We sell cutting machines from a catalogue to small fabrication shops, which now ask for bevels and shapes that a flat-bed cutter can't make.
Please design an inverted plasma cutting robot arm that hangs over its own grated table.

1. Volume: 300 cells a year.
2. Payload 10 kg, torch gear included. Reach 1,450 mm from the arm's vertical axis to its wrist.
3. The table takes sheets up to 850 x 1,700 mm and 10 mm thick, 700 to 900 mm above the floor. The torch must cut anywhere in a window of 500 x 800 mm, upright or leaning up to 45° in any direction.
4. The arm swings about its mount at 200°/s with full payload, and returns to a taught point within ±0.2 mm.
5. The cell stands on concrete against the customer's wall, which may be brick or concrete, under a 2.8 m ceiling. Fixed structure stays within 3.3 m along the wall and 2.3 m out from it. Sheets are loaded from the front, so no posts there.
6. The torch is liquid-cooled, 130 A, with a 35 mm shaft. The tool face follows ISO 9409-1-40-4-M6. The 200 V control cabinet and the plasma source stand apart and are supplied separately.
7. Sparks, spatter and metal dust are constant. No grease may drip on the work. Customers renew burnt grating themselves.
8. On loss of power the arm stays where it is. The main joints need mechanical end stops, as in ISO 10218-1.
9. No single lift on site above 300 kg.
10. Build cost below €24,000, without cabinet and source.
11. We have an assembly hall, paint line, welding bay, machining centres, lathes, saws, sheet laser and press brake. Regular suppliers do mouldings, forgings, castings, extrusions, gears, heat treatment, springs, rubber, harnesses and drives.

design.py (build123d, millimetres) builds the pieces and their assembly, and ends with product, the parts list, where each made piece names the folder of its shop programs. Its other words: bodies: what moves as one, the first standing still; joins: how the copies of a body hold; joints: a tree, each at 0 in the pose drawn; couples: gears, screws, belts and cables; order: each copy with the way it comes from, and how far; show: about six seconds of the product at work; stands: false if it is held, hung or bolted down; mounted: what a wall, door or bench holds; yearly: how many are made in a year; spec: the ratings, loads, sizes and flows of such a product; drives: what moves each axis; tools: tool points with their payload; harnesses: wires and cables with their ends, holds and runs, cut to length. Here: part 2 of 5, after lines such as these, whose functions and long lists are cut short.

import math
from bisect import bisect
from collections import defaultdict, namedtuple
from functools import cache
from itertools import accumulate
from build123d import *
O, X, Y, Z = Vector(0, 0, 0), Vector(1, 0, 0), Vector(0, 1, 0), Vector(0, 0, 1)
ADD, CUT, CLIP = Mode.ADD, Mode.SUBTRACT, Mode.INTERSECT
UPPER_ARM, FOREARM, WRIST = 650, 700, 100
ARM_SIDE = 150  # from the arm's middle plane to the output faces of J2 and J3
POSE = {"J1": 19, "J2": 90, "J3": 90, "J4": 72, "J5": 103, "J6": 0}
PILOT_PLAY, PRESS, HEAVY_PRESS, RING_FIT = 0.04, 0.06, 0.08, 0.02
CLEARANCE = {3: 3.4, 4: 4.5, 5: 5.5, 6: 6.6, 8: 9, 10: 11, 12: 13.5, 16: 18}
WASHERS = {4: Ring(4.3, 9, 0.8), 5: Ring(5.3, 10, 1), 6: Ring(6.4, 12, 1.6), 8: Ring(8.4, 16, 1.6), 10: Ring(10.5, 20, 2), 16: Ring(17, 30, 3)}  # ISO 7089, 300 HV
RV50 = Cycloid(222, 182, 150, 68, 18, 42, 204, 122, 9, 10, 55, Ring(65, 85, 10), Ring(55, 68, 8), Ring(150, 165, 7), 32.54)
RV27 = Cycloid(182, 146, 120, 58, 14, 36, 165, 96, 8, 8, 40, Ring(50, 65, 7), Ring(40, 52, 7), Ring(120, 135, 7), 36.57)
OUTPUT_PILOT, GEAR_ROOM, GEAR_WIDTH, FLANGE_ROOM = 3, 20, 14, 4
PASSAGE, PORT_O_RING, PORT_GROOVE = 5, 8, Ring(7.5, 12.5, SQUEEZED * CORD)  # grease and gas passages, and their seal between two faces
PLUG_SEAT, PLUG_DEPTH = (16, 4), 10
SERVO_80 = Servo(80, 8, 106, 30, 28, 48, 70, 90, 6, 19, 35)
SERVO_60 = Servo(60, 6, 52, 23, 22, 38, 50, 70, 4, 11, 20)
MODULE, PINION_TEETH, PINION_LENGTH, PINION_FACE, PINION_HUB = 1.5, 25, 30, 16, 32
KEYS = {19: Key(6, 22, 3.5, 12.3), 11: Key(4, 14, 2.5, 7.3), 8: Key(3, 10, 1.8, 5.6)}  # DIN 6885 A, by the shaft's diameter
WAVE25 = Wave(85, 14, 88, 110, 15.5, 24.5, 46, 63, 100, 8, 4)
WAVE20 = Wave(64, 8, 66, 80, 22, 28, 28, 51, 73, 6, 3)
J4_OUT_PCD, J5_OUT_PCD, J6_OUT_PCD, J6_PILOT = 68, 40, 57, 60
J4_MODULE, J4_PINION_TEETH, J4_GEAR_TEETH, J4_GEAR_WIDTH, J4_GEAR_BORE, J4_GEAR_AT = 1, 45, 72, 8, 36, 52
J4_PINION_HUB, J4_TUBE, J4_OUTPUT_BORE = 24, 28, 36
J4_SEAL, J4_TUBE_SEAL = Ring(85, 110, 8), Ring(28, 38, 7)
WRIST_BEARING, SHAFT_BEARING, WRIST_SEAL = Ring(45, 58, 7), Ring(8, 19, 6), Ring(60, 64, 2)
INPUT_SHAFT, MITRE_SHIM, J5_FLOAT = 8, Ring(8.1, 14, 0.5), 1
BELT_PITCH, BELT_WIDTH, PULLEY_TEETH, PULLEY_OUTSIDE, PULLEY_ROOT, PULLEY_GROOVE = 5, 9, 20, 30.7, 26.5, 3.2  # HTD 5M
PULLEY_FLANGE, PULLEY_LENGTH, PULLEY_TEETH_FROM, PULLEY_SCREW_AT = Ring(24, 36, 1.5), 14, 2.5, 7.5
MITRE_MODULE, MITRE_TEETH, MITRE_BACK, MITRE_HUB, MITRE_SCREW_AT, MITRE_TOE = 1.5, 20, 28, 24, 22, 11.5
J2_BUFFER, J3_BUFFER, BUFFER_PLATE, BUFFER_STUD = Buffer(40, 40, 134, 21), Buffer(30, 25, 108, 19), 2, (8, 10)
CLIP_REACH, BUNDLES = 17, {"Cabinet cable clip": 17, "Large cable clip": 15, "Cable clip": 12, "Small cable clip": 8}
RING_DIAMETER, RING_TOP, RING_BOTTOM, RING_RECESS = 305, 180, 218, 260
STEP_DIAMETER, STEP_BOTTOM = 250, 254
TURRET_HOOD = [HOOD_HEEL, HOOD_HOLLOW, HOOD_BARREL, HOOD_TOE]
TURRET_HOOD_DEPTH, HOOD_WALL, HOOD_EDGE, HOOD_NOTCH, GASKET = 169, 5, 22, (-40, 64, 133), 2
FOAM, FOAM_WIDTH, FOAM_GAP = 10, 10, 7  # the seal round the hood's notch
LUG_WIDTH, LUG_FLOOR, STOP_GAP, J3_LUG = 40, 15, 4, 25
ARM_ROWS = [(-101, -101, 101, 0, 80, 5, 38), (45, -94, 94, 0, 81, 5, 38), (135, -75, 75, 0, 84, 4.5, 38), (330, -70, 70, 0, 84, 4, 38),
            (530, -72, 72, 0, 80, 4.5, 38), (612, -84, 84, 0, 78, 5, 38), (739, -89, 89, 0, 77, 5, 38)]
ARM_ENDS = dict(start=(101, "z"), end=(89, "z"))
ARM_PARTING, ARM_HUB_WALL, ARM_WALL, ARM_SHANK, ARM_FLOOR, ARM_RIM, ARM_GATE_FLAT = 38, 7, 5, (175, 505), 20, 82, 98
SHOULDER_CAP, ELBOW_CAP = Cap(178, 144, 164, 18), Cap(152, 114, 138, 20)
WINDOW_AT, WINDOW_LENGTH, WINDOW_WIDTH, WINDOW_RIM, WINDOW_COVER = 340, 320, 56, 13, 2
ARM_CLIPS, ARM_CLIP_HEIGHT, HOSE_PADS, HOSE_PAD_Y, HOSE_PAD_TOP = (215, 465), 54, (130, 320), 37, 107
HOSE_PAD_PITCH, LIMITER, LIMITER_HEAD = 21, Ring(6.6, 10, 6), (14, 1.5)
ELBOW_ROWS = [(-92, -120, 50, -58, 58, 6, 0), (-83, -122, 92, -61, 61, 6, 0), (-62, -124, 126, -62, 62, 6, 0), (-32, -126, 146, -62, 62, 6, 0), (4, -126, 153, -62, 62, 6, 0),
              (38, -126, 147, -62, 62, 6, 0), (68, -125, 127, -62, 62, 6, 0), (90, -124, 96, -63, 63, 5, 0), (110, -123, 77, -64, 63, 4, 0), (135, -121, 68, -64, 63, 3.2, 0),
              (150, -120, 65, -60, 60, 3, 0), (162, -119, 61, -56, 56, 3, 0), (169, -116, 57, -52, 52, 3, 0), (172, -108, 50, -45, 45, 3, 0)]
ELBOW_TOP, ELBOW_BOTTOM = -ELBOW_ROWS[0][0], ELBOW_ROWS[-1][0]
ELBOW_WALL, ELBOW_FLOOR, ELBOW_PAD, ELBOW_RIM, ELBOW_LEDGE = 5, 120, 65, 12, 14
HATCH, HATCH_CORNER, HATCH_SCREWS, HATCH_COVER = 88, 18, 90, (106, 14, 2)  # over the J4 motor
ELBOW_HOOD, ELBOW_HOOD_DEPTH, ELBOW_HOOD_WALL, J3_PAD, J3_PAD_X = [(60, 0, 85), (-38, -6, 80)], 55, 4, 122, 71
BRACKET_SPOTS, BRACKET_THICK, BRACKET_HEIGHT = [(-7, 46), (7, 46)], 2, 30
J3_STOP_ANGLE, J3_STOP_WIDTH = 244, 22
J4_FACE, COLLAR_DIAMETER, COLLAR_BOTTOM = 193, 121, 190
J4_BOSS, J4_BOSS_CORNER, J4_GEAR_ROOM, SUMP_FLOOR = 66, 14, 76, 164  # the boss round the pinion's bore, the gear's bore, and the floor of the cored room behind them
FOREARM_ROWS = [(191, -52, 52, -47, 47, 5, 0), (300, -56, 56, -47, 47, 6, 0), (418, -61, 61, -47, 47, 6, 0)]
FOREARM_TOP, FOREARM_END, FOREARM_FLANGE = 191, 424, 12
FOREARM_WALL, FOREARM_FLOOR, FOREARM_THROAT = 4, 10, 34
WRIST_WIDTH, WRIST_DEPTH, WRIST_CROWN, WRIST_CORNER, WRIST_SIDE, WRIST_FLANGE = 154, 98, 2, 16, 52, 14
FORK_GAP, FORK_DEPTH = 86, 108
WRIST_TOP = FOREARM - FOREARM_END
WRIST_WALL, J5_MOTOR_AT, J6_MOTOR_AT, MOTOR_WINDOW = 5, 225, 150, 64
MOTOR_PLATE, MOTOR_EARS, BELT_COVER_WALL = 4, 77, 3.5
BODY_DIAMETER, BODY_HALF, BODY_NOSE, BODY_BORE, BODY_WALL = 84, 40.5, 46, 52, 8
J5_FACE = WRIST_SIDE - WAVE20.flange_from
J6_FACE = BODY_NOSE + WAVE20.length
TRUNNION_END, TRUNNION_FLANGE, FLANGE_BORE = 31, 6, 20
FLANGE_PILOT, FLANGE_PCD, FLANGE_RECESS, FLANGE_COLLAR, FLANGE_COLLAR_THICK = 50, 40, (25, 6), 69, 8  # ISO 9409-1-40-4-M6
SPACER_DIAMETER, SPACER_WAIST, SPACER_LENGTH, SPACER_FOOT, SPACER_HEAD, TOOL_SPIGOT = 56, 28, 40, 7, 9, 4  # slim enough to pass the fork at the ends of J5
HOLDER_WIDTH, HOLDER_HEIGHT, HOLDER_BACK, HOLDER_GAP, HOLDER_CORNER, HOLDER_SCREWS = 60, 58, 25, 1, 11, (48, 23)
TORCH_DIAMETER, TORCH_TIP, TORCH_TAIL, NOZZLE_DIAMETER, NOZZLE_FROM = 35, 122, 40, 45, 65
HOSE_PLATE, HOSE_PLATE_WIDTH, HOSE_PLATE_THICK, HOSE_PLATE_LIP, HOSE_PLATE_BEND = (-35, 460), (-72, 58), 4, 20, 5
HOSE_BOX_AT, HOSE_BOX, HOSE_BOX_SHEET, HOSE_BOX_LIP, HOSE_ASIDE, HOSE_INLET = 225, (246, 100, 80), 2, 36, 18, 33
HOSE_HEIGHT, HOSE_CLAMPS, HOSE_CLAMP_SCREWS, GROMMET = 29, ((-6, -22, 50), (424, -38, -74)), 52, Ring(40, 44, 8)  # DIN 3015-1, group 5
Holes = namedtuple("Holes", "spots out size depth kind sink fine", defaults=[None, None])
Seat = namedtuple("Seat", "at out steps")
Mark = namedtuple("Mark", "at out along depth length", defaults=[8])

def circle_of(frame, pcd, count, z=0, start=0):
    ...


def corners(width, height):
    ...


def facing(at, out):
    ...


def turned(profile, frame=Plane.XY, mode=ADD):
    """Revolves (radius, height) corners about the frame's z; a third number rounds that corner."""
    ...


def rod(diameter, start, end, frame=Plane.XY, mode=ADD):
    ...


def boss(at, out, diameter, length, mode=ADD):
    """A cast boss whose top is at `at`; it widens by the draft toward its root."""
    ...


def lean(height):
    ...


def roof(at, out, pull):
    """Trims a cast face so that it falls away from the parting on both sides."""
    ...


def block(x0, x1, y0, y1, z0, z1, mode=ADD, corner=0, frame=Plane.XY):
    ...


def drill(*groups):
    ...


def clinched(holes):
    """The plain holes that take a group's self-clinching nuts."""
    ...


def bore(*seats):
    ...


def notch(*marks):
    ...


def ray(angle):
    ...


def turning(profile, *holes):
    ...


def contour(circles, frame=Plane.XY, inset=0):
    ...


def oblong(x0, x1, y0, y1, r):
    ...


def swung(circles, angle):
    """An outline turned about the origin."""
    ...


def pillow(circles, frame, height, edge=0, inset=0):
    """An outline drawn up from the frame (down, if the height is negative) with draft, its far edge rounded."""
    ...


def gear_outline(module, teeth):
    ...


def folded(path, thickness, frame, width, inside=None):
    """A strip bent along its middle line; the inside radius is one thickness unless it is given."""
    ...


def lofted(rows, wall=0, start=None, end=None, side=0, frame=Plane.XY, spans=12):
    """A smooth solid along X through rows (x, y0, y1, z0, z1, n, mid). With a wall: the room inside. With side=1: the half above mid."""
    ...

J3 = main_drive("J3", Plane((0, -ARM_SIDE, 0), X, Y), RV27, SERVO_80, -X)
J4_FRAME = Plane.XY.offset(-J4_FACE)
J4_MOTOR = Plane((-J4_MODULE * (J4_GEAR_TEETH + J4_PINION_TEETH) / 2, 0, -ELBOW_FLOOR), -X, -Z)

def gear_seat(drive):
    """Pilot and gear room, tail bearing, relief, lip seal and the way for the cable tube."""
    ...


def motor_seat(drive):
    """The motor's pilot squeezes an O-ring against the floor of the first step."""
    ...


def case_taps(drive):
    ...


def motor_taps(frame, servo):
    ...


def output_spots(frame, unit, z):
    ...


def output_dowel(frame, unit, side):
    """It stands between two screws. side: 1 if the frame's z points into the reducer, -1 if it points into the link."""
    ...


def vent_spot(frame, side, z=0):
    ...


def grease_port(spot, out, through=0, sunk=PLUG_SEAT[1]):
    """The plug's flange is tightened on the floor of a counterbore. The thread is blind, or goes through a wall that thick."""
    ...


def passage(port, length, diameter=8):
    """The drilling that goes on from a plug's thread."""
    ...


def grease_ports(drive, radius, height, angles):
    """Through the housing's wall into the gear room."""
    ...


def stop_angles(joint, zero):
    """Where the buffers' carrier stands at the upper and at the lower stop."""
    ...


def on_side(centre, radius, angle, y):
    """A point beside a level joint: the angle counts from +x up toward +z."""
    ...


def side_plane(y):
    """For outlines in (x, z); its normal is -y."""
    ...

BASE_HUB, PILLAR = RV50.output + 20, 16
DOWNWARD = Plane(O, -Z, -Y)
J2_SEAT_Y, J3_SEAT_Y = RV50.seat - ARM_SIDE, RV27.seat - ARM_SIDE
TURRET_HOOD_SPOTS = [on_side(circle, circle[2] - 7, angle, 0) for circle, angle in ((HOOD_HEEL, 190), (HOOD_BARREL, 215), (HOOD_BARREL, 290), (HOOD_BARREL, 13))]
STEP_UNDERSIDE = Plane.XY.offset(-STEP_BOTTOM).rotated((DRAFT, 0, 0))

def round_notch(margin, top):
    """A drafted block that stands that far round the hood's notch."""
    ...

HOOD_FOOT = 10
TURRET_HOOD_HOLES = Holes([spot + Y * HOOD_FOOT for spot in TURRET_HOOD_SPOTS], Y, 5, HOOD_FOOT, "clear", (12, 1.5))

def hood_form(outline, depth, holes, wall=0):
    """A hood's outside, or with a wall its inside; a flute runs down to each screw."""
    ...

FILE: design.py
def turret_hood_blank():
    """The J1 motor and the harness pass a notch in the top wall; the land round it closes on its seal like a wedge."""
    left, right, deep = HOOD_NOTCH
    with BuildPart() as hood:
        add(round_notch(FOAM_WIDTH + 2, -RING_BOTTOM))
        split(bisect_by=STEP_UNDERSIDE.moved(Pos(0, 0, -FOAM_GAP)), keep=Keep.BOTTOM)
        add(hood_form(TURRET_HOOD, TURRET_HOOD_DEPTH, TURRET_HOOD_HOLES))
        add(hood_form(TURRET_HOOD, TURRET_HOOD_DEPTH, TURRET_HOOD_HOLES, HOOD_WALL), mode=CUT)
        block(left, right, -20, deep, -STEP_BOTTOM - 30, -RING_BOTTOM, CUT, 4)
    return hood.part


def make_turret_hood():
    with BuildPart() as hood:
        add(turret_hood_blank())
        drill(TURRET_HOOD_HOLES)
    return hood.part


def make_hood_seal():
    left, right, deep = HOOD_NOTCH
    with BuildPart() as seal:
        block(left - FOAM_WIDTH, right + FOAM_WIDTH, 0, deep + 1 + FOAM_WIDTH, 0, FOAM)
        block(left, right, -20, deep + 1, 0, FOAM, CUT, 4)
    return seal.part


def make_hood_gasket():
    with BuildPart() as gasket:
        extrude(contour(TURRET_HOOD), GASKET)
        extrude(contour(TURRET_HOOD, inset=14), GASKET, mode=CUT)
        block(*HOOD_NOTCH[:2], -STEP_BOTTOM - 30, -STEP_BOTTOM, 0, GASKET, CUT)
        drill(Holes([Vector(spot.X, spot.Z, GASKET) for spot in TURRET_HOOD_SPOTS], Z, 5, GASKET, "clear"))
    return gasket.part


# ================================================================ upper arm: x from J2 to J3, z away from the reducers
ARM_HUBS = [(Plane.XY, RV50, SHOULDER_CAP), (Plane((UPPER_ARM, 0, 0), X, Z), RV27, ELBOW_CAP)]
ARM_SEATS = [Seat(hub.offset(-OUTPUT_PILOT).origin, -Z, [(unit.output, OUTPUT_PILOT), (unit.tube - 1, ARM_FLOOR + OUTPUT_PILOT)]) for hub, unit, _ in ARM_HUBS]
ARM_OUTPUTS = [Holes(output_spots(hub, unit, ARM_FLOOR), Z, unit.screw, ARM_FLOOR, "clear", (WASHERS[unit.screw].outside + 1, 1)) for hub, unit, _ in ARM_HUBS]
J2_CARRIER = Plane.XY.rotated((0, 0, -2 * 360 / RV50.out_count))  # turned by two screws, so that its grease outlet lies lowest with the arm level
ARM_DOWELS = [output_dowel(J2_CARRIER, RV50, -1), output_dowel(ARM_HUBS[1][0], RV27, -1)]
# J2's old grease is flushed through the reducer and the hub's floor, to a plug in the hub's underside
J2_OUTLET, DRAIN_HEIGHT = vent_spot(J2_CARRIER, -1), 11
ARM_DRAIN = grease_port(Vector(J2_OUTLET.X, ARM_ROWS[0][1], DRAIN_HEIGHT), -Y, sunk=18)  # the seat lies in the hub's rim, and carries its ring all round
ARM_DRAIN_WAY = passage(ARM_DRAIN, J2_OUTLET.Y - ARM_DRAIN.spots[0].Y + 5, 6)
ARM_DRAIN_RISER = Holes([J2_OUTLET], -Z, PASSAGE, DRAIN_HEIGHT, "drill")
ARM_CAP_TAPS = Holes([spot for hub, _, cap in ARM_HUBS for spot in circle_of(hub, cap.pcd, 4, ARM_RIM, 45)], Z, 4, 9, "tap")
ARM_HOSE_TAPS = Holes([Vector(x, side * HOSE_PAD_Y, HOSE_PAD_TOP) for x in HOSE_PADS for side in (-1, 1)], Z, 6, 16, "tap")
# Plate and box are dowelled and screwed to the pads, metal on metal; the torch coupling has screws of its own
ARM_COUPLING_TAPS = ARM_HOSE_TAPS._replace(spots=[spot + X * math.copysign(HOSE_PAD_PITCH, HOSE_BOX_AT - spot.X) for spot in ARM_HOSE_TAPS.spots])
ARM_HOSE_DOWELS = Holes([spot - X * math.copysign(HOSE_PAD_PITCH, HOSE_BOX_AT - spot.X) for spot in ARM_HOSE_TAPS.spots[1::2]], Z, 6, 12.5, "ream")
WINDOW_SPOTS = [(x * (WINDOW_LENGTH - WINDOW_WIDTH) / 2, side * (WINDOW_WIDTH + WINDOW_RIM) / 2) for x in (-1, 0, 1) for side in (-1, 1)]
ARM_WINDOW_TAPS = Holes([Vector(WINDOW_AT + x, y, -OUTPUT_PILOT) for x, y in WINDOW_SPOTS], -Z, 4, 15, "tap through")
ARM_CLIP_FRAMES = [Plane((x, -CLIP_REACH, ARM_CLIP_HEIGHT), Y, -Z) for x in ARM_CLIPS]
ARM_EARTH = Plane((WINDOW_AT + 45, -CLIP_REACH, ARM_CLIP_HEIGHT), -X, -Z)
ARM_CLIP_TAPS = Holes([pillar.origin for pillar in (*ARM_CLIP_FRAMES, ARM_EARTH)], -Z, 5, 13, "tap")
ARM_WINDOW = [(WINDOW_AT + side * (WINDOW_LENGTH - WINDOW_WIDTH) / 2, 0, WINDOW_WIDTH / 2) for side in (1, -1)]
HUB_RIM, HOSE_PAD = 20, oblong(-33, 33, -9, 9, 4)
# J2's lug has a buffer on both sides; J3 has two lugs, whose buffers meet the elbow's rib squarely.
# They stop arm, rated load and rotor from full speed; a buffer is renewed after such a crash
J3_RIB_WAYS = [ray(J3_STOP_ANGLE + POSE["J3"] - angle) for angle in stop_angles("J3", 0)]
BUFFER_SEATS = {J2_BUFFER: [Plane((J2_BUFFER.radius, side * LUG_WIDTH / 2, 0), X * side, Z) for side in (1, -1)],  # y points out of each seat
                J3_BUFFER: [Plane(X * UPPER_ARM + rib * J3_BUFFER.radius + rib.cross(Z) * side * (J3_STOP_WIDTH / 2 + J3_BUFFER.height), rib * side, Z) for rib, side in zip(J3_RIB_WAYS, (1, -1))]}
LUGS = [(J2_BUFFER, BUFFER_SEATS[J2_BUFFER][0], LUG_WIDTH + 3), *[(J3_BUFFER, seat, J3_LUG) for seat in BUFFER_SEATS[J3_BUFFER]]]
LUG_FEET = {buffer: buffer.rise - buffer.diameter / 2 - 0.5 for buffer in BUFFER_SEATS}
LUG_TOPS = {buffer: buffer.rise + buffer.diameter / 2 for buffer in BUFFER_SEATS}
ARM_BUFFER_TAPS = {buffer: [Holes([seat.origin - Z * buffer.rise], seat.y_dir, BUFFER_STUD[0], BUFFER_STUD[1] + 2, "tap") for seat in seats] for buffer, seats in BUFFER_SEATS.items()}
J3_MARK_ANGLE = 188
ARM_MARKS = [Mark(hub + out * (buffer.radius - buffer.diameter / 2 - 3) - Z * LUG_TOPS[buffer], -Z, out, 2, buffer.diameter + past)
             for buffer, hub, out, past in ((J2_BUFFER, O, X, 6), (J3_BUFFER, X * UPPER_ARM, ray(J3_MARK_ANGLE), 20))]


@cache
def arm_skin():
    with BuildPart() as skin:
        add(lofted(ARM_ROWS, **ARM_ENDS))
        for hub, unit, cap in ARM_HUBS:
            boss(hub.offset(-OUTPUT_PILOT).origin, -Z, unit.output + HUB_RIM, 30)
            boss(hub.offset(ARM_RIM).origin, Z, cap.outside, 30)
        add(pillow(ARM_WINDOW, Plane.XY.offset(8), -8 - OUTPUT_PILOT, inset=-WINDOW_RIM - 1))
        for spot in ARM_HOSE_TAPS.spots:
            add(pillow(HOSE_PAD, facing(spot - Z * 35, Z), 35))
        for buffer, seat, thick in LUGS:
            add(pillow(oblong(-buffer.diameter / 2, buffer.diameter / 2, -thick, 3, 3), seat.offset(LUG_FLOOR), -LUG_TOPS[buffer] - LUG_FLOOR))
    return skin.part


@cache
def arm_room():
    with BuildPart() as room:
        add(lofted(ARM_ROWS, ARM_WALL, **ARM_ENDS))
        block(*ARM_SHANK, -ARM_RIM, ARM_RIM, 0, ARM_RIM, CLIP)
        add(lofted(ARM_ROWS, ARM_HUB_WALL, **ARM_ENDS))
        for hub, unit, cap in ARM_HUBS:
            rim = cap.outside / 2 + 8
            turned([(0, 0), (rim + 30, 0), (rim, ARM_FLOOR), (0, ARM_FLOOR)], hub, CUT)
            turned([(0, ARM_RIM), (rim + 24, ARM_RIM), (rim, ARM_RIM - 15), (0, ARM_RIM - 15)], hub, CUT)
            rod(cap.opening, ARM_PARTING, ARM_RIM + 3, hub)
        for (hub, _, _), buffer in zip(ARM_HUBS, BUFFER_SEATS):  # each hub's thick floor runs on under its lugs
            past = buffer.radius + buffer.diameter / 2 + 6
            turned([(0, 0), (past + LUG_FLOOR, 0), (past, LUG_FLOOR), (0, LUG_FLOOR)], hub, CUT)
        boss(ARM_DRAIN.spots[0] + Vector(0, 10, PLUG_SEAT[0] / 2 + ARM_HUB_WALL), Z, 28, 10, CUT)
        extrude(contour(ARM_WINDOW, Plane.XY.offset(-OUTPUT_PILOT - 3)), 30)
        for spot in ARM_CLIP_TAPS.spots:
            boss(spot, -Z, PILLAR, 26, CUT)
    return room.part


def make_upper_arm():
    with BuildPart() as arm:
        add(arm_skin())
        add(arm_room(), mode=CUT)
        split(bisect_by=Plane.YZ.offset(-ARM_GATE_FLAT))  # where the gate is milled off
        for hub, _, cap in ARM_HUBS:
            rod(cap.outside + 2, ARM_RIM, ARM_RIM + 5, hub, CUT)
        for buffer, seats in BUFFER_SEATS.items():
            for seat in seats:
                block(-buffer.diameter / 2 - 1, buffer.diameter / 2 + 1, 0, LUG_WIDTH / 2, -LUG_TOPS[buffer], -LUG_FEET[buffer], CUT, frame=seat)
            drill(*ARM_BUFFER_TAPS[buffer])
        bore(*ARM_SEATS)
        drill(*ARM_OUTPUTS, ARM_CAP_TAPS, ARM_HOSE_TAPS, ARM_COUPLING_TAPS, ARM_HOSE_DOWELS, ARM_WINDOW_TAPS, ARM_CLIP_TAPS, *ARM_DOWELS, ARM_DRAIN_WAY, ARM_DRAIN, ARM_DRAIN_RISER)
        notch(*ARM_MARKS)
    return arm.part


CAP_FOOT = 5


def cap_holes(cap):
    return Holes(circle_of(Plane.XY, cap.pcd, 4, cap.height, 45), Z, 4, cap.height, "clear", (8, cap.height - CAP_FOOT))


def cap_skin(cap):
    rim = cap.outside / 2
    return turning([(0, 0), (rim, 0), (rim - 0.5, 7, 4), (rim - 20, cap.height - 1, 20), (0, cap.height)])


def cap_room(cap):
    rim = cap.opening / 2 + 4
    return turning([(0, 0), (rim, 0), (rim - 9, cap.height - 7, 8), (0, cap.height - 5)])


def arm_cap(cap):
    with BuildPart() as piece:
        add(cap_skin(cap))
        add(cap_room(cap), mode=CUT)
        drill(cap_holes(cap))
    return piece.part


def make_shoulder_cap():
    return arm_cap(SHOULDER_CAP)


def make_elbow_cap():
    return arm_cap(ELBOW_CAP)


ARM_COVER_HOLES = Holes([Vector(x, y, WINDOW_COVER) for x, y in WINDOW_SPOTS], Z, 4, WINDOW_COVER, "clear")


def make_arm_cover():
    with BuildPart() as cover:
        with BuildSketch():
            SlotOverall(WINDOW_LENGTH + 2 * WINDOW_RIM, WINDOW_WIDTH + 2 * WINDOW_RIM)
        extrude(amount=WINDOW_COVER)
        drill(ARM_COVER_HOLES)
    return cover.part


# ================================================================ elbow: the origin where J3 meets J4
ELBOW_HOOD_SPOTS = [on_side(circle, circle[2] - ELBOW_RIM / 2, angle, 0) for circle, angles in zip(ELBOW_HOOD, ((-85, 0, 85), (130, 230))) for angle in angles]
ELBOW_HOOD_TAPS = Holes([spot + Y * ELBOW_PAD for spot in ELBOW_HOOD_SPOTS], Y, 4, 8, "tap")
ELBOW_HOOD_HOLES = Holes([spot + Y * HOOD_FOOT for spot in ELBOW_HOOD_SPOTS], Y, 4, HOOD_FOOT, "clear")
# The wrist's harness is clipped high above J4, and the arm's on a bracket in the hood, so that both twist over a long straight run
ELBOW_CLIP, ELBOW_BRACKET = Plane((-5, -5.5, 50), -X, Y), Plane((6, ELBOW_PAD, 0), X, Y)
ELBOW_CLIP_TAP = Holes([ELBOW_CLIP.origin], Y, 5, 12, "tap")
ELBOW_BRACKET_TAPS = Holes([ELBOW_BRACKET.from_local_coords(spot) for spot in BRACKET_SPOTS], Y, 4, ELBOW_LEDGE, "tap through")
J3_STOP = swung(oblong(RV27.flange / 2 - 10, J3_BUFFER.radius + J3_BUFFER.diameter / 2 + 1, -J3_STOP_WIDTH / 2, J3_STOP_WIDTH / 2, 5), J3_STOP_ANGLE)
ELBOW_MARK_ANGLE = J3_MARK_ANGLE - POSE["J3"]
ELBOW_MARK = Mark(on_side((0, 0), RV27.flange / 2 - 2, ELBOW_MARK_ANGLE, J3_SEAT_Y), -Y, on_side((0, 0), 1, ELBOW_MARK_ANGLE, 0), 10)
HATCH_FRAME = Plane((J4_MOTOR.origin.X, 0, ELBOW_TOP), X, Z)
HATCH_TAPS = Holes([HATCH_FRAME.from_local_coords(spot) for spot in corners(HATCH_SCREWS, HATCH_SCREWS)], Z, 4, ELBOW_RIM, "tap through")
HATCH_COVER_HOLES = Holes([Vector(x, y, HATCH_COVER[2]) for x, y in corners(HATCH_SCREWS, HATCH_SCREWS)], Z, 4, HATCH_COVER[2], "clear")
J4_DEPTH = COLLAR_BOTTOM - ELBOW_FLOOR
J4_SEAT = Seat(Vector(0, 0, -COLLAR_BOTTOM), -Z, [(J4_SEAL.outside, COLLAR_BOTTOM - J4_FACE + WAVE25.flange_to), (WAVE25.body, COLLAR_BOTTOM - J4_FACE + WAVE25.length + 1),
                                                    (J4_GEAR_ROOM, J4_DEPTH - 9), (J4_TUBE_SEAL.outside, J4_DEPTH - 2), (J4_TUBE + 3, J4_DEPTH)])
J4_UNIT_TAPS = Holes(circle_of(J4_FRAME, WAVE25.case_pcd, WAVE25.case_count, WAVE25.flange_to), -Z, WAVE25.screw, 12, "tap")
J4_MOTOR_TAPS, J4_PINION_ROOM = motor_taps(J4_MOTOR, SERVO_60), SERVO_60.shaft_length + 4
J4_MARK = Mark(Vector(2 - COLLAR_DIAMETER / 2, 0, -COLLAR_BOTTOM), -Z, -X, 14)
# J4's gears are filled from below, under the pinion, and vent on the hood's side
J4_PORTS = [grease_port(Vector(-74, 0, -ELBOW_BOTTOM), -Z, ELBOW_BOTTOM - ELBOW_FLOOR - J4_PINION_ROOM), grease_port(Vector(0, ELBOW_PAD, -ELBOW_FLOOR - 17), Y, sunk=6)]
J4_VENT_WAY = passage(J4_PORTS[1], ELBOW_PAD + 1 - J4_GEAR_ROOM / 2, 6)
ELBOW_PORTS = grease_ports(J3, RV27.flange / 2 + 1, 58, (180, -135))
PINION_LOBE, J3_SEAL_BOSS = [(66, -2, 75), (0, 0, 88)], 70


def elbow_form(wall=0):
    return lofted(ELBOW_ROWS, wall, frame=DOWNWARD, spans=28)


@cache
def elbow_skin():
    with BuildPart() as skin:
        add(elbow_form())
        roof((0, 0, -ELBOW_BOTTOM), -Z, Y)
        rod(COLLAR_DIAMETER, -COLLAR_BOTTOM, -ELBOW_FLOOR, Plane.XY.rotated((0, 0, 180)))
        add(pillow(ELBOW_HOOD, side_plane(10), 10 - ELBOW_PAD, inset=-lean(ELBOW_PAD - 10)))
        boss(Y * J3_SEAT_Y, -Y, RV27.flange, -J3_SEAT_Y)
        add(pillow(J3_STOP, side_plane(0), ARM_SIDE - STOP_GAP, 3, -lean(ARM_SIDE - J3_BUFFER.rise)))
        add(pillow(PINION_LOBE, side_plane(20), -J3_SEAT_Y + 16, 20))
    return skin.part


def bracket_tab(above):
    """The tongue that reaches in from the hood's rim is left standing."""
    block(-14, 14, BRACKET_SPOTS[0][1] - 8, 85, -ELBOW_LEDGE, above, CUT, 5, ELBOW_BRACKET)


@cache
def elbow_room():
    half = J4_BOSS / 2
    with BuildPart() as room:
        add(elbow_form(ELBOW_WALL))
        split(bisect_by=Plane.XY.offset(ELBOW_TOP - ELBOW_RIM), keep=Keep.BOTTOM)
        split(bisect_by=Plane.XY.offset(-SUMP_FLOOR))
        split(bisect_by=side_plane(ELBOW_PAD - ELBOW_LEDGE))
        block(-half, half, -half, half, 0, J4_DEPTH, CUT, J4_BOSS_CORNER, J4_MOTOR)
        block(-WAVE25.body / 2, COLLAR_DIAMETER, -ELBOW_PAD, ELBOW_PAD, -COLLAR_BOTTOM, -ELBOW_FLOOR, CUT)
        block(-HATCH / 2, HATCH / 2, -HATCH / 2, HATCH / 2, -ELBOW_RIM - 1, 3, corner=HATCH_CORNER, frame=HATCH_FRAME)
        extrude(contour(ELBOW_HOOD, side_plane(ELBOW_PAD + 3), ELBOW_RIM), 30)
        boss((0, J3.motor.origin.Y, 0), Y, J3_SEAL_BOSS, 10, CUT)
        boss(ELBOW_CLIP.origin, Y, PILLAR, 60, CUT)
        bracket_tab(3)
    return room.part


J3_PAD_AT = Vector(J3_PAD_X, J3.motor.origin.Y, 0)


def make_elbow_housing():
    with BuildPart() as elbow:
        add(elbow_skin())
        split(bisect_by=HATCH_FRAME, keep=Keep.BOTTOM)
        add(elbow_room(), mode=CUT)
        rod(J3_PAD, -4, 0, facing(J3_PAD_AT, Y))
        rod(J3_PAD, 0, 20, facing(J3_PAD_AT, Y), CUT)
        rod(RV27.flange + FLANGE_ROOM, 0, RV27.seat, J3.frame, CUT)  # the stop is cut back round the reducer's flange
        rod(SERVO_60.pilot, 0, J4_PINION_ROOM, J4_MOTOR, CUT)
        bore(gear_seat(J3), motor_seat(J3), J4_SEAT)
        drill(case_taps(J3), motor_taps(J3.motor, J3.servo), ELBOW_HOOD_TAPS, ELBOW_CLIP_TAP, ELBOW_BRACKET_TAPS, *ELBOW_PORTS)
        drill(J4_UNIT_TAPS, J4_MOTOR_TAPS, HATCH_TAPS, J4_VENT_WAY, *J4_PORTS)
        notch(ELBOW_MARK, J4_MARK)
    return elbow.part


def make_elbow_hood():
    with BuildPart() as hood:
        add(hood_form(ELBOW_HOOD, ELBOW_HOOD_DEPTH, ELBOW_HOOD_HOLES))
        add(hood_form(ELBOW_HOOD, ELBOW_HOOD_DEPTH, ELBOW_HOOD_HOLES, ELBOW_HOOD_WALL), mode=CUT)
        drill(ELBOW_HOOD_HOLES)
    return hood.part


def make_hatch_cover():
    side, corner, thick = HATCH_COVER
    with BuildPart() as cover:
        with BuildSketch():
            RectangleRounded(side, side, corner)
        extrude(amount=thick)
        drill(HATCH_COVER_HOLES)
    return cover.part


# ================================================================ forearm: the origin at the elbow, y along J5
FOREARM_LOFT = Plane(O, -Z, X)
BOLT_LAND = FOREARM_ROWS[-1][2] + 1
JOINT_SPOTS = corners(52, WRIST_WIDTH - 18)
JOINT_DOWELS = [(0, side * (WRIST_WIDTH - 18) / 2) for side in (-1, 1)]
FOREARM_SEAT = Seat(Vector(0, 0, -FOREARM_TOP), Z, [(WAVE25.output, J4_FACE - FOREARM_TOP), (FOREARM_THROAT, J4_FACE + FOREARM_FLOOR + 2 - FOREARM_TOP)])
FOREARM_OUTPUT = Holes(circle_of(J4_FRAME, J4_OUT_PCD, 8, -FOREARM_FLOOR - 2, 22.5), -Z, 5, FOREARM_FLOOR + 2, "clear", (18, 2))
FOREARM_BOLTS = Holes([Vector(x, y, FOREARM_FLANGE - FOREARM_END) for x, y in JOINT_SPOTS], Z, 6, FOREARM_FLANGE, "clear")
FOREARM_DOWELS = Holes([Vector(x, y, -FOREARM_END) for x, y in JOINT_DOWELS], -Z, 6, FOREARM_FLANGE, "ream through")
FOREARM_OUTPUT_DOWEL = Holes(circle_of(J4_FRAME, J4_OUT_PCD, 1), Z, 4, 6, "ream")
FOREARM_MARK = Mark(Vector(FOREARM_ROWS[0][3] + 2, 0, -FOREARM_TOP), Z, -X, 10)


def joint_flange(z0, z1):
    """The flange between forearm and wrist housing; its ends fall away from the parting."""
    x, y = WRIST_DEPTH / 2 + WRIST_CROWN + 0.5 - WRIST_CORNER, WRIST_WIDTH / 2 - WRIST_CORNER
    half = [(x, y - 0.5, WRIST_CORNER), (0, y + 0.5, WRIST_CORNER), (-x, y - 0.5, WRIST_CORNER)]
    extrude(contour(half + [(-u, -v, r) for u, v, r in half], Plane.XY.offset(z0)), z1 - z0)


@cache
def forearm_skin():
    with BuildPart() as skin:
        joint_flange(-FOREARM_END, FOREARM_FLANGE + 4 - FOREARM_END)
        roof((0, 0, FOREARM_FLANGE + 3 - FOREARM_END), Z, X)
        add(lofted(FOREARM_ROWS, frame=FOREARM_LOFT))
    return skin.part


@cache
def forearm_room():
    with BuildPart() as room:
        add(lofted([*FOREARM_ROWS, (FOREARM_END + 40, *FOREARM_ROWS[-1][1:])], FOREARM_WALL, frame=FOREARM_LOFT))
        split(bisect_by=J4_FRAME.offset(-FOREARM_FLOOR - 2), keep=Keep.BOTTOM)
    return room.part


def make_forearm():
    with BuildPart() as forearm:
        add(forearm_skin())
        add(forearm_room(), mode=CUT)
        for side in (1, -1):  # seats for the screw heads
            block(-WRIST_DEPTH, WRIST_DEPTH, *sorted((side * BOLT_LAND, side * WRIST_WIDTH)), FOREARM_FLANGE - FOREARM_END, FOREARM_FLANGE + 4 - FOREARM_END, CUT)
        bore(FOREARM_SEAT)
        drill(FOREARM_OUTPUT, FOREARM_BOLTS, FOREARM_DOWELS, FOREARM_OUTPUT_DOWEL)
        notch(FOREARM_MARK)
    return forearm.part


# ================================================================ wrist: the origin at the wrist centre, y along J5
def cheek(side, y=WRIST_SIDE, z=0):
    """A frame on one side of the wrist housing, looking outward."""
    return Plane((0, side * y, z), X, Y * side)


COVER_SPOTS = [(side * 40, z) for z in (42, 112, 250) for side in (-1, 1)]
COVER_TOP, COVER_HEIGHT = WRIST_TOP - WRIST_FLANGE - 1, WRIST_WIDTH / 2 - WRIST_SIDE
COVER_OUTLINE = [(0, 0, WRIST_DEPTH / 2), *oblong(-WRIST_DEPTH / 2, WRIST_DEPTH / 2, 0, COVER_TOP, 12)[:2]]
COVER_HOLES = Holes([Vector(x, y, COVER_HEIGHT) for x, y in COVER_SPOTS], Z, 4, COVER_HEIGHT, "clear", (8, 8))
CHEEK_SEATS = {side: Seat(cheek(side).origin, Y * side, [(WAVE20.body, WRIST_SIDE - FORK_GAP / 2)]) for side in (1, -1)}

CHEEK_TAPS = {side: Holes(circle_of(cheek(side), WAVE20.case_pcd, WAVE20.case_count, 0, 30), Y * side, WAVE20.screw, WRIST_SIDE - FORK_GAP / 2, "tap through") for side in (1, -1)}
COVER_TAPS = {side: Holes([Vector(x, side * WRIST_SIDE, z) for x, z in COVER_SPOTS], Y * side, 4, 11, "tap") for side in (1, -1)}
PLATE_TAPS = {side: Holes([Vector(x * MOTOR_EARS / 2, side * WRIST_SIDE, z) for x in (-1, 1)], Y * side, 4, 12, "tap through") for side, z in ((1, J5_MOTOR_AT), (-1, J6_MOTOR_AT))}
WRIST_JOINT_TAPS = Holes([Vector(x, y, WRIST_TOP) for x, y in JOINT_SPOTS], Z, 6, WRIST_FLANGE, "tap through")
WRIST_DOWELS = Holes([Vector(x, y, WRIST_TOP) for x, y in JOINT_DOWELS], Z, 6, 8, "ream")
WRIST_BRACKET_TAPS = Holes([Vector(x, y, WRIST_TOP) for x, y in BRACKET_SPOTS], Z, 4, 10, "tap")
WRIST_MARK = Mark(Vector(WRIST_DEPTH / 2 - 1.5, -WRIST_SIDE, 0), -Y, X, 10)


def fork_gap():
    """The room between the cheeks, which widens from the parting at x = 0."""
    reach = WRIST_DEPTH / 2 + 5
    with BuildPart() as gap:
        add(pillow(oblong(-FORK_GAP / 2, FORK_GAP / 2, -80, FORK_DEPTH, 8), Plane.YZ.offset(reach), -reach, inset=-lean(reach)))
        mirror(about=Plane.YZ)
    return gap.part


@cache
def wrist_skin():
    with BuildPart() as skin:
        with BuildSketch() as half_section:  # front and back are crowned
            with BuildLine():
                Polyline((WRIST_DEPTH / 2, WRIST_SIDE), (0, WRIST_SIDE), (0, -WRIST_SIDE), (WRIST_DEPTH / 2, -WRIST_SIDE))
                ThreePointArc((WRIST_DEPTH / 2, -WRIST_SIDE), (WRIST_DEPTH / 2 + WRIST_CROWN, 0), (WRIST_DEPTH / 2, WRIST_SIDE))
            make_face()
        extrude(amount=WRIST_TOP)
        mirror(about=Plane.YZ)
        revolve(half_section.sketch, Axis.Y, 180)
        joint_flange(WRIST_TOP - WRIST_FLANGE, WRIST_TOP)
        add(fork_gap(), mode=CUT)
    return skin.part


@cache
def wrist_room():
    inside, window = WRIST_DEPTH / 2 - WRIST_WALL, MOTOR_WINDOW / 2
    with BuildPart() as room:
        block(-inside, inside, 12 - WRIST_SIDE, WRIST_SIDE - 12, J6_MOTOR_AT - window - 2, WRIST_TOP + 30, corner=5)
        for z in (J5_MOTOR_AT, J6_MOTOR_AT):
            block(-window, window, z - window, z + window, -WRIST_SIDE - 5, WRIST_SIDE + 5, corner=4, frame=Plane.XZ)
    return room.part


def make_wrist_housing():
    with BuildPart() as housing:
        add(wrist_skin())
        add(wrist_room(), mode=CUT)
        for side in (1, -1):
            bore(CHEEK_SEATS[side])
            drill(CHEEK_TAPS[side], COVER_TAPS[side], PLATE_TAPS[side])
        drill(WRIST_JOINT_TAPS, WRIST_DOWELS, WRIST_BRACKET_TAPS)
        notch(WRIST_MARK)
    return housing.part


def belt_cover_form(wall=0):
    with BuildPart() as form:
        add(pillow(COVER_OUTLINE, Plane.XY, COVER_HEIGHT - wall, 10 - wall, wall))
        if wall:
            for spot in COVER_SPOTS:
                boss(Vector(spot), -Z, 14, COVER_HEIGHT, CUT)
    return form.part


def make_belt_cover():
    with BuildPart() as cover:
        add(belt_cover_form())
        add(belt_cover_form(BELT_COVER_WALL), mode=CUT)
        drill(COVER_HOLES)
    return cover.part


J6_FRAME = Plane.XY.offset(-J6_FACE)
BODY_OUTPUT_SEAT = Seat(Y * BODY_HALF, Y, [(WAVE20.body + 3, BODY_HALF - J5_FACE - OUTPUT_PILOT), (WAVE20.output, BODY_HALF - J5_FACE)])
BODY_BEARING_SEAT = Seat(-Y * BODY_HALF, -Y, [(WRIST_BEARING.outside - RING_FIT, WRIST_BEARING.width), (BODY_BORE, BODY_HALF + J5_FACE - BODY_WALL)])
BODY_NOSE_SEAT = Seat(-Z * BODY_NOSE, -Z, [(J6_PILOT, 3), (36, BODY_NOSE - 15)])
BODY_OUTPUT = Holes(circle_of(cheek(1, J5_FACE - BODY_WALL), J5_OUT_PCD, 8, 0, 22.5), -Y, 5, BODY_WALL, "clear")
BODY_OUTPUT_DOWEL = Holes(circle_of(cheek(1, J5_FACE), J5_OUT_PCD, 1), Y, 4, 5.5, "ream")  # blind, so that the dowel can't work out into the mitre gears
BODY_PORTS = [grease_port(out * BODY_DIAMETER / 2, out, (BODY_DIAMETER - BODY_BORE) / 2 + 1) for out in (Z, -X)]  # grease for the mitre gears
J6_MARK_ANGLE, J6_DOWEL_ANGLE = 30, 22.5
BODY_MARKS = [Mark(Vector(BODY_DIAMETER / 2 - 2, -BODY_HALF, 0), -Y, X, 8), Mark(ray(J6_MARK_ANGLE) * (WAVE20.flange / 2 - 1.5) - Z * BODY_NOSE, -Z, ray(J6_MARK_ANGLE), 8)]
BODY_NOSE_TAPS = Holes(circle_of(J6_FRAME, WAVE20.case_pcd, WAVE20.case_count, WAVE20.length), -Z, WAVE20.screw, 7, "tap")


def body_skin(stock=0):
    with BuildPart() as skin:
        rod(BODY_DIAMETER, -BODY_HALF - stock, BODY_HALF + stock, Plane(O, Z, Y))
        rod(WAVE20.flange, -BODY_NOSE - stock, 0)
    return skin.part


def make_wrist_body():
    with BuildPart() as body:
        add(body_skin())
        bore(BODY_OUTPUT_SEAT, BODY_BEARING_SEAT, BODY_NOSE_SEAT)
        drill(BODY_OUTPUT, BODY_OUTPUT_DOWEL, BODY_NOSE_TAPS, *BODY_PORTS)
        notch(*BODY_MARKS)
    return body.part


# ================================================================ turned and cut pieces of the drives
def sleeve(bore_diameter, *outside):
    """The (radius, height) outline of a bored piece from its outer corners; both ends of the bore have a lead-in."""
    r, start, end = bore_diameter / 2, outside[0][1], outside[-1][1]
    return [(r + 0.3, start), *outside, (r + 0.3, end), (r, end - 0.3), (r, start + 0.3)]


def tip_radius(module, teeth):
    return module * (teeth + 2) / 2


PINION_PROFILE = sleeve(SERVO_80.shaft, (PINION_HUB / 2, 0), (PINION_HUB / 2, PINION_LENGTH - PINION_FACE), (tip_radius(MODULE, PINION_TEETH), PINION_LENGTH - PINION_FACE),
                        (tip_radius(MODULE, PINION_TEETH), PINION_LENGTH - 1), (tip_radius(MODULE, PINION_TEETH) - 1, PINION_LENGTH))


def cut_teeth(module, teeth, start, end):
    with BuildSketch(Plane.XY.offset(start)) as gaps:
        Circle(tip_radius(module, teeth) + 1)
        add(gear_outline(module, teeth), mode=CUT)
    extrude(gaps.sketch, end - start, mode=CUT)


def keyway(shaft, length):
    key = KEYS[shaft]
    block(0, key.keyway_to, -key.width / 2, key.width / 2, 0, length, CUT)


def key_frame(shaft, height):
    return Plane((shaft / 2 - KEYS[shaft].sunk, 0, height), Z, X)


def parallel_key(shaft):
    with BuildPart() as key:
        with BuildSketch():
            SlotOverall(KEYS[shaft].length, KEYS[shaft].width)
        extrude(amount=KEYS[shaft].width)
    return key.part


def key_seat(shaft, height):
    add(key_frame(shaft, height) * parallel_key(shaft), mode=CUT)


def make_pinion():
    with BuildPart() as pinion:
        turned(PINION_PROFILE)
        cut_teeth(MODULE, PINION_TEETH, PINION_LENGTH - PINION_FACE, PINION_LENGTH)
        keyway(SERVO_80.shaft, PINION_LENGTH)
    return pinion.part


J4_GEAR_PROFILE = sleeve(J4_GEAR_BORE, (tip_radius(J4_MODULE, J4_GEAR_TEETH), 0), (tip_radius(J4_MODULE, J4_GEAR_TEETH), J4_GEAR_WIDTH))
J4_PINION_PROFILE = sleeve(SERVO_60.shaft, (J4_PINION_HUB / 2, 0), (J4_PINION_HUB / 2, J4_GEAR_WIDTH), (tip_radius(J4_MODULE, J4_PINION_TEETH), J4_GEAR_WIDTH),
                           (tip_radius(J4_MODULE, J4_PINION_TEETH), 2 * J4_GEAR_WIDTH))
J4_PINION_SCREW = Holes([Vector(J4_PINION_HUB / 2, 0, J4_GEAR_WIDTH / 2)], X, 3, J4_PINION_HUB / 2 - 4, "tap through")


def make_j4_gear():
    with BuildPart() as gear:
        turned(J4_GEAR_PROFILE)
        cut_teeth(J4_MODULE, J4_GEAR_TEETH, 0, J4_GEAR_WIDTH)
    return gear.part


def make_j4_pinion():
    with BuildPart() as pinion:
        turned(J4_PINION_PROFILE)
        cut_teeth(J4_MODULE, J4_PINION_TEETH, J4_GEAR_WIDTH, 2 * J4_GEAR_WIDTH)
        keyway(SERVO_60.shaft, 2 * J4_GEAR_WIDTH)
        drill(J4_PINION_SCREW)
    return pinion.part


TUBE_FLANGE, TUBE_SEAT, SEAL_LEAD, SEAL_TRACK = 3, 12, (1.9, 4), 18  # the lead-in for the lip is that of DIN 3760


def tube_profile(diameter, wall, length, step=1, oversize=HEAVY_PRESS):
    """A cable tube: flange, seat (larger by that step), seal track with its lead-in, and a mouth that spares the wires."""
    r, inside, seat, flange = diameter / 2, diameter / 2 - wall, (diameter + step + oversize) / 2, (diameter + step + 7) / 2
    return [(inside + 1.5, 0), (flange, 0), (flange, TUBE_FLANGE), (seat, TUBE_FLANGE), (seat, TUBE_SEAT - 1), (r, TUBE_SEAT),
            (r, length - SEAL_LEAD[1]), (r - SEAL_LEAD[0], length), (inside + 0.5, length), (inside, length - 0.5), (inside, 1.5)]


LARGE_TUBE_PROFILE = tube_profile(RV50.tube, 3.5, RV50.length + 43)
ELBOW_TUBE_PROFILE = tube_profile(RV27.tube, 3, RV27.length + 39)
J4_TUBE_PROFILE = tube_profile(J4_TUBE, 3, J4_FACE - ELBOW_FLOOR + 2, J4_OUTPUT_BORE - J4_TUBE, -PILOT_PLAY)


def make_large_cable_tube():
    return turning(LARGE_TUBE_PROFILE)


BUSHES = {"Harness bush": (LARGE_TUBE_PROFILE, 24), "Elbow harness bush": (ELBOW_TUBE_PROFILE, 24), "J4 harness bush": (J4_TUBE_PROFILE, 16)}


def harness_bush(profile, opening):
    """It keeps the harness off the steel mouth of a cable tube, in which three barbed ribs hold it."""
    seat, r = profile[-1][0], opening / 2
    ribs, mouth = [corner for z in (-10, -7, -4) for corner in ((seat - 0.5, z), (seat + 0.3, z + 2), (seat - 0.5, z + 2))], min(seat - r - 1, 5)
    return turning([(r, -10, mouth), *ribs, (seat - 0.5, 0), (seat + 2, 0), (seat + 2, 2), (r, 2, mouth)])


def make_elbow_cable_tube():
    return turning(ELBOW_TUBE_PROFILE)


def make_j4_cable_tube():
    return turning(J4_TUBE_PROFILE)


PULLEY_STEP = PULLEY_LENGTH - PULLEY_FLANGE.width


def pulley_profile(shaft, flanged):
    """The motor's pulley takes a second flange and guides the belt; the driven one is open, so that the belt slides off it."""
    hub, seat, rim = shaft / 2 + 1.5, (PULLEY_FLANGE.bore + HEAVY_PRESS) / 2, PULLEY_OUTSIDE / 2
    end = [(rim, PULLEY_STEP), (seat, PULLEY_STEP), (seat, PULLEY_LENGTH - 0.3), (seat - 0.3, PULLEY_LENGTH)] if flanged else [(rim, PULLEY_LENGTH - 0.5), (rim - 0.5, PULLEY_LENGTH)]
    return sleeve(shaft, (hub, 0), (hub, 1), (PULLEY_FLANGE.outside / 2, 1), (PULLEY_FLANGE.outside / 2, PULLEY_TEETH_FROM), (rim, PULLEY_TEETH_FROM), *end)


PULLEY_SCREW = Holes([Vector(PULLEY_OUTSIDE / 2, 0, PULLEY_SCREW_AT)], X, 3, PULLEY_OUTSIDE / 2 - 3, "tap through")


def pulley(shaft, flanged):
    with BuildPart() as wheel:
        turned(pulley_profile(shaft, flanged))
        with BuildSketch(Plane.XY.offset(PULLEY_TEETH_FROM)):
            with PolarLocations(PULLEY_ROOT / 2 + 4, PULLEY_TEETH):
                SlotOverall(8, PULLEY_GROOVE)
        extrude(amount=PULLEY_LENGTH, mode=CUT)
        keyway(shaft, PULLEY_LENGTH)
        drill(PULLEY_SCREW)
    return wheel.part


def make_motor_pulley():
    return pulley(SERVO_60.shaft, flanged=True)


def make_driven_pulley():
    return pulley(INPUT_SHAFT, flanged=False)


def ring_profile(ring):
    return [(ring.bore / 2, 0), (ring.outside / 2, 0), (ring.outside / 2, ring.width), (ring.bore / 2, ring.width)]


def make_pulley_flange():
    return turning(ring_profile(PULLEY_FLANGE))


MOTOR_PLATE_TAPS = Holes(circle_of(Plane.XY, SERVO_60.pcd, 4, MOTOR_PLATE, 45), Z, SERVO_60.screw, MOTOR_PLATE, "tap through")


def make_motor_plate():
    with BuildPart() as plate:
        with BuildSketch():
            RectangleRounded(62, 62, 2)
            RectangleRounded(MOTOR_EARS + 11, 26, 2)
            Circle(SERVO_60.pilot / 2 + 0.25, mode=CUT)
            with GridLocations(MOTOR_EARS, 0, 2, 1):
                SlotOverall(8, CLEARANCE[4], rotation=90, mode=CUT)  # the belt is tensioned in these
        extrude(amount=MOTOR_PLATE)
        drill(MOTOR_PLATE_TAPS)
    return plate.part


# The trunnion's and the mitre shaft's heights count from the wrist centre. The reducer's bearing alone locates J5: the 6809 floats on the journal.
TRUNNION_FACE = WRIST_SIDE + TRUNNION_FLANGE
JOURNAL, SPIGOT, POCKET = (WRIST_BEARING.bore - RING_FIT) / 2, (WAVE20.body - PILOT_PLAY) / 2, (SHAFT_BEARING.outside - RING_FIT / 2) / 2
TRUNNION_PROFILE = [(POCKET + 0.5, TRUNNION_END), (JOURNAL - 0.5, TRUNNION_END), (JOURNAL, TRUNNION_END + 1), (JOURNAL, BODY_HALF + J5_FLOAT), (JOURNAL + 2, BODY_HALF + J5_FLOAT), (JOURNAL + 2, FORK_GAP / 2 + 1),
                    (SPIGOT - 0.5, FORK_GAP / 2 + 1), (SPIGOT, FORK_GAP / 2 + 1.5), (SPIGOT, WRIST_SIDE), (WAVE20.flange / 2, WRIST_SIDE), (WAVE20.flange / 2, TRUNNION_FACE),
                    (POCKET + 0.5, TRUNNION_FACE), (POCKET, TRUNNION_FACE - 0.5), (POCKET, TRUNNION_FACE - SHAFT_BEARING.width), (POCKET - 1.5, TRUNNION_FACE - SHAFT_BEARING.width),
                    (POCKET - 1.5, TRUNNION_END + SHAFT_BEARING.width), (POCKET, TRUNNION_END + SHAFT_BEARING.width), (POCKET, TRUNNION_END + 0.5)]
TRUNNION_HOLES = Holes(circle_of(Plane.XY, WAVE20.case_pcd, WAVE20.case_count, TRUNNION_FACE, 30), Z, WAVE20.screw, TRUNNION_FLANGE, "clear")


def make_trunnion():
    return turning(TRUNNION_PROFILE, TRUNNION_HOLES)


SHAFT_END, SHAFT_RADIUS = TRUNNION_FACE + PULLEY_LENGTH, INPUT_SHAFT / 2 - 0.005
MITRE_SEAT = MITRE_BACK + MITRE_SHIM.width  # the shim behind each mitre gear is chosen to set the mesh
MITRE_SHAFT_PROFILE = [(0, MITRE_TOE), (SHAFT_RADIUS - 0.5, MITRE_TOE), (SHAFT_RADIUS, MITRE_TOE + 0.5), (SHAFT_RADIUS, MITRE_SEAT), (5.5, MITRE_SEAT), (5.5, TRUNNION_END),
                       (SHAFT_RADIUS, TRUNNION_END), (SHAFT_RADIUS, SHAFT_END - 0.5), (SHAFT_RADIUS - 0.5, SHAFT_END), (0, SHAFT_END)]
MITRE_SHAFT_KEYS = (MITRE_SCREW_AT, TRUNNION_FACE + PULLEY_SCREW_AT)


def make_mitre_shaft():
    with BuildPart() as shaft:
        turned(MITRE_SHAFT_PROFILE)
        for at in MITRE_SHAFT_KEYS:
            key_seat(INPUT_SHAFT, at)
    return shaft.part


FLANGE_LENGTH, FLANGE_RADIUS = WRIST - J6_FACE, FLANGE_PILOT / 2 - 0.01
FLANGE_PROFILE = [(0, 0), (WAVE20.output / 2, 0), (WAVE20.output / 2, -1.5), (WAVE20.output / 2 + 0.5, -2), (FLANGE_COLLAR / 2, -2), (FLANGE_COLLAR / 2, FLANGE_COLLAR_THICK - 1),
                  (FLANGE_COLLAR / 2 - 1, FLANGE_COLLAR_THICK), (FLANGE_RADIUS, FLANGE_COLLAR_THICK), (FLANGE_RADIUS, FLANGE_LENGTH - 1), (FLANGE_RADIUS - 1, FLANGE_LENGTH),
                  (FLANGE_RECESS[0] / 2 + 1, FLANGE_LENGTH), (FLANGE_RECESS[0] / 2, FLANGE_LENGTH - 1), (FLANGE_RECESS[0] / 2, FLANGE_LENGTH - FLANGE_RECESS[1]), (0, FLANGE_LENGTH - FLANGE_RECESS[1])]
FLANGE_PROFILE = [(max(r, FLANGE_BORE / 2), z) for r, z in FLANGE_PROFILE]
FLANGE_BOLTS = Holes(circle_of(Plane.XY, J6_OUT_PCD, 8, FLANGE_COLLAR_THICK), Z, 3, FLANGE_COLLAR_THICK, "clear")
FLANGE_TAPS = Holes(circle_of(Plane.XY, FLANGE_PCD, 4, FLANGE_LENGTH), Z, 6, 13, "tap")
FLANGE_PINS = Holes(circle_of(Plane.XY, FLANGE_PCD, 2, FLANGE_LENGTH, 45), Z, 6, 10, "ream")
FLANGE_DOWEL = Holes(circle_of(Plane.XY, J6_OUT_PCD, 1, FLANGE_COLLAR_THICK, 90 - J6_DOWEL_ANGLE), Z, 4, FLANGE_COLLAR_THICK, "ream through")
FLANGE_MARK = Mark(ray(90 - J6_MARK_ANGLE) * (FLANGE_COLLAR / 2 - 1.5) + Z * FLANGE_COLLAR_THICK, Z, ray(90 - J6_MARK_ANGLE), 3)


def make_tool_flange():
    with BuildPart() as flange:
        turned(FLANGE_PROFILE)
        drill(FLANGE_BOLTS, FLANGE_TAPS, FLANGE_PINS, FLANGE_DOWEL)
        notch(FLANGE_MARK)
    return flange.part


BRACKET_WIDTH, BRACKET_AT, BRACKET_END = 24, 7, 52
BRACKET_HOLES = Holes([Vector(x, y, BRACKET_THICK) for x, y in BRACKET_SPOTS], Z, 4, BRACKET_THICK, "clear")
BRACKET_EAR = 20
BRACKET_CLIP = Plane((-CLIP_REACH, BRACKET_AT - BRACKET_THICK / 2, BRACKET_HEIGHT - BRACKET_EAR / 2), X, -Y)
BRACKET_NUT = Holes([BRACKET_CLIP.origin], -Y, 5, BRACKET_THICK, "clinch")


def make_harness_bracket():
    with BuildPart() as bracket:
        folded([(BRACKET_END, BRACKET_THICK / 2), (BRACKET_AT, BRACKET_THICK / 2), (BRACKET_AT, BRACKET_HEIGHT)], BRACKET_THICK, Plane.YZ, BRACKET_WIDTH)
        block(-BRACKET_EAR / 2, CLIP_REACH, -BRACKET_EAR / 2, BRACKET_EAR / 2, -BRACKET_THICK, 0, frame=BRACKET_CLIP)
        drill(BRACKET_HOLES, clinched(BRACKET_NUT))
    return bracket.part


# ================================================================ torch holder: z along J6 from the torch's axis, y along the torch
HOLDER_OUTLINE = oblong(-HOLDER_WIDTH / 2, HOLDER_WIDTH / 2, -HOLDER_HEIGHT / 2, HOLDER_HEIGHT / 2, HOLDER_CORNER)
HOLDER_BOLTS = Holes([Vector(side * HOLDER_SCREWS[0] / 2, 0, -HOLDER_GAP / 2) for side in (-1, 1)], Z, 5, HOLDER_BACK - HOLDER_GAP / 2, "clear", (10, 14.5))
HOLDER_TAPS = Holes([Vector(x, y, -HOLDER_GAP / 2) for x, y in corners(*HOLDER_SCREWS)], Z, 5, 14, "tap")
HOLDER_DOWELS = Holes([Vector(-13, side * 24, -HOLDER_BACK) for side in (-1, 1)], -Z, 4, 6, "ream")  # off centre, so that it fits one way only
HOLDER_CAP_HOLES = Holes([Vector(x, y, HOLDER_WIDTH / 2) for x, y in corners(*HOLDER_SCREWS)], Z, 5, (HOLDER_WIDTH - HOLDER_GAP) / 2, "clear", (10, 21))
HOLDER_CAP_PROFILE = [(TORCH_DIAMETER / 2, -HOLDER_HEIGHT / 2), (HOLDER_WIDTH / 2, -HOLDER_HEIGHT / 2, HOLDER_CORNER), (HOLDER_WIDTH / 2, HOLDER_HEIGHT / 2, HOLDER_CORNER), (TORCH_DIAMETER / 2, HOLDER_HEIGHT / 2)]

# Both ends of the spacer, and the collision mount's back, have the bolt circle and the 25 mm centring of ISO 9409-1-40-4-M6.
SPACER_BOLTS = Holes(circle_of(Plane.XY, FLANGE_PCD, 4, SPACER_FOOT), Z, 6, SPACER_FOOT, "clear")
SPACER_PIN = Holes(circle_of(Plane.XY, FLANGE_PCD, 1, 0, 45), -Z, 6, SPACER_FOOT, "ream through")
SPACER_ACCESS = Holes(circle_of(Plane.XY, FLANGE_PCD, 4, SPACER_LENGTH), Z, 8, SPACER_HEAD, "clear")
SPACER_TAPS = Holes(circle_of(Plane.XY, FLANGE_PCD, 4, SPACER_LENGTH, 45), Z, 6, SPACER_HEAD, "tap through")
SPACER_DOWEL = Holes(circle_of(Plane.XY, 47, 1, SPACER_LENGTH, 25), Z, 4, 5, "ream")  # it clocks the collision mount
RECESS, SPIGOT_RADIUS = FLANGE_RECESS[0] / 2, (FLANGE_RECESS[0] - PILOT_PLAY) / 2
SPIGOT_PROFILE = [(0, -TOOL_SPIGOT), (SPIGOT_RADIUS - 0.5, -TOOL_SPIGOT), (SPIGOT_RADIUS, 0.5 - TOOL_SPIGOT), (SPIGOT_RADIUS, 0)]
SPACER_PROFILE = [*SPIGOT_PROFILE, (SPACER_DIAMETER / 2, 0), (SPACER_DIAMETER / 2, SPACER_FOOT), (SPACER_WAIST / 2, SPACER_FOOT), (SPACER_WAIST / 2, SPACER_LENGTH - SPACER_HEAD),
                  (SPACER_DIAMETER / 2, SPACER_LENGTH - SPACER_HEAD), (SPACER_DIAMETER / 2, SPACER_LENGTH), (RECESS + 0.5, SPACER_LENGTH), (RECESS, SPACER_LENGTH - 0.5),
                  (RECESS, SPACER_LENGTH - TOOL_SPIGOT - 1), (0, SPACER_LENGTH - TOOL_SPIGOT - 1)]
SPACER_PROFILE = [(max(r, FLANGE_BORE / 2), z) for r, z in SPACER_PROFILE]


def make_torch_spacer():
    return turning(SPACER_PROFILE, SPACER_BOLTS, SPACER_PIN, SPACER_ACCESS, SPACER_TAPS, SPACER_DOWEL)


def make_torch_holder():
    with BuildPart() as holder:
        extrude(contour(HOLDER_OUTLINE, Plane.XY.offset(-HOLDER_BACK)), HOLDER_BACK - HOLDER_GAP / 2)
        rod(TORCH_DIAMETER, -HOLDER_HEIGHT, HOLDER_HEIGHT, Plane.XZ, CUT)
        drill(HOLDER_BOLTS, HOLDER_TAPS, HOLDER_DOWELS)
    return holder.part


def make_torch_holder_cap():
    """Half a barrel round the torch's shaft."""
    with BuildPart() as cap:
        turned(HOLDER_CAP_PROFILE, Plane.XZ)
        split(bisect_by=Plane.XY.offset(HOLDER_GAP / 2))
        drill(HOLDER_CAP_HOLES)
    return cap.part


# ================================================================ hose plate and box
HOSE_PLATE_HOLES = Holes([Vector(spot.X, spot.Y, HOSE_PLATE_THICK) for spot in ARM_HOSE_TAPS.spots + ARM_COUPLING_TAPS.spots], Z, 6, HOSE_PLATE_THICK, "clear")
HOSE_PLATE_DOWELS = Holes([Vector(spot.X, spot.Y, HOSE_PLATE_THICK) for spot in ARM_HOSE_DOWELS.spots], Z, ARM_HOSE_DOWELS.size + RING_FIT, HOSE_PLATE_THICK, "ream through")
HOSE_CLAMP_FRAMES = [Plane((x, y, HOSE_PLATE_THICK), X.rotate(Axis.Z, angle), Z) for x, y, angle in HOSE_CLAMPS]
HOSE_PLATE_NUTS = Holes([spot for frame in HOSE_CLAMP_FRAMES for spot in circle_of(frame, HOSE_CLAMP_SCREWS, 2, 0, 90)], Z, 6, HOSE_PLATE_THICK, "clinch")


def make_hose_plate():
    low, high = HOSE_PLATE_WIDTH
    middle = HOSE_PLATE_THICK / 2
    with BuildPart() as plate:
        folded([(high, middle), (low + middle, middle), (low + middle, HOSE_PLATE_LIP)], HOSE_PLATE_THICK, Plane.YZ.offset(sum(HOSE_PLATE) / 2), HOSE_PLATE[1] - HOSE_PLATE[0], HOSE_PLATE_BEND)
        drill(HOSE_PLATE_HOLES, HOSE_PLATE_DOWELS, clinched(HOSE_PLATE_NUTS))
    return plate.part


BOX_HOLES, BOX_COUPLING_HOLES = (Holes([Vector(spot.X - HOSE_BOX_AT, spot.Y, HOSE_BOX_SHEET) for spot in taps.spots], Z, 6, HOSE_BOX_SHEET, "clear") for taps in (ARM_HOSE_TAPS, ARM_COUPLING_TAPS))
LID_SCREWS, VALVE_AT, VALVE_SCREWS = (200, 26), (55, 56), 44
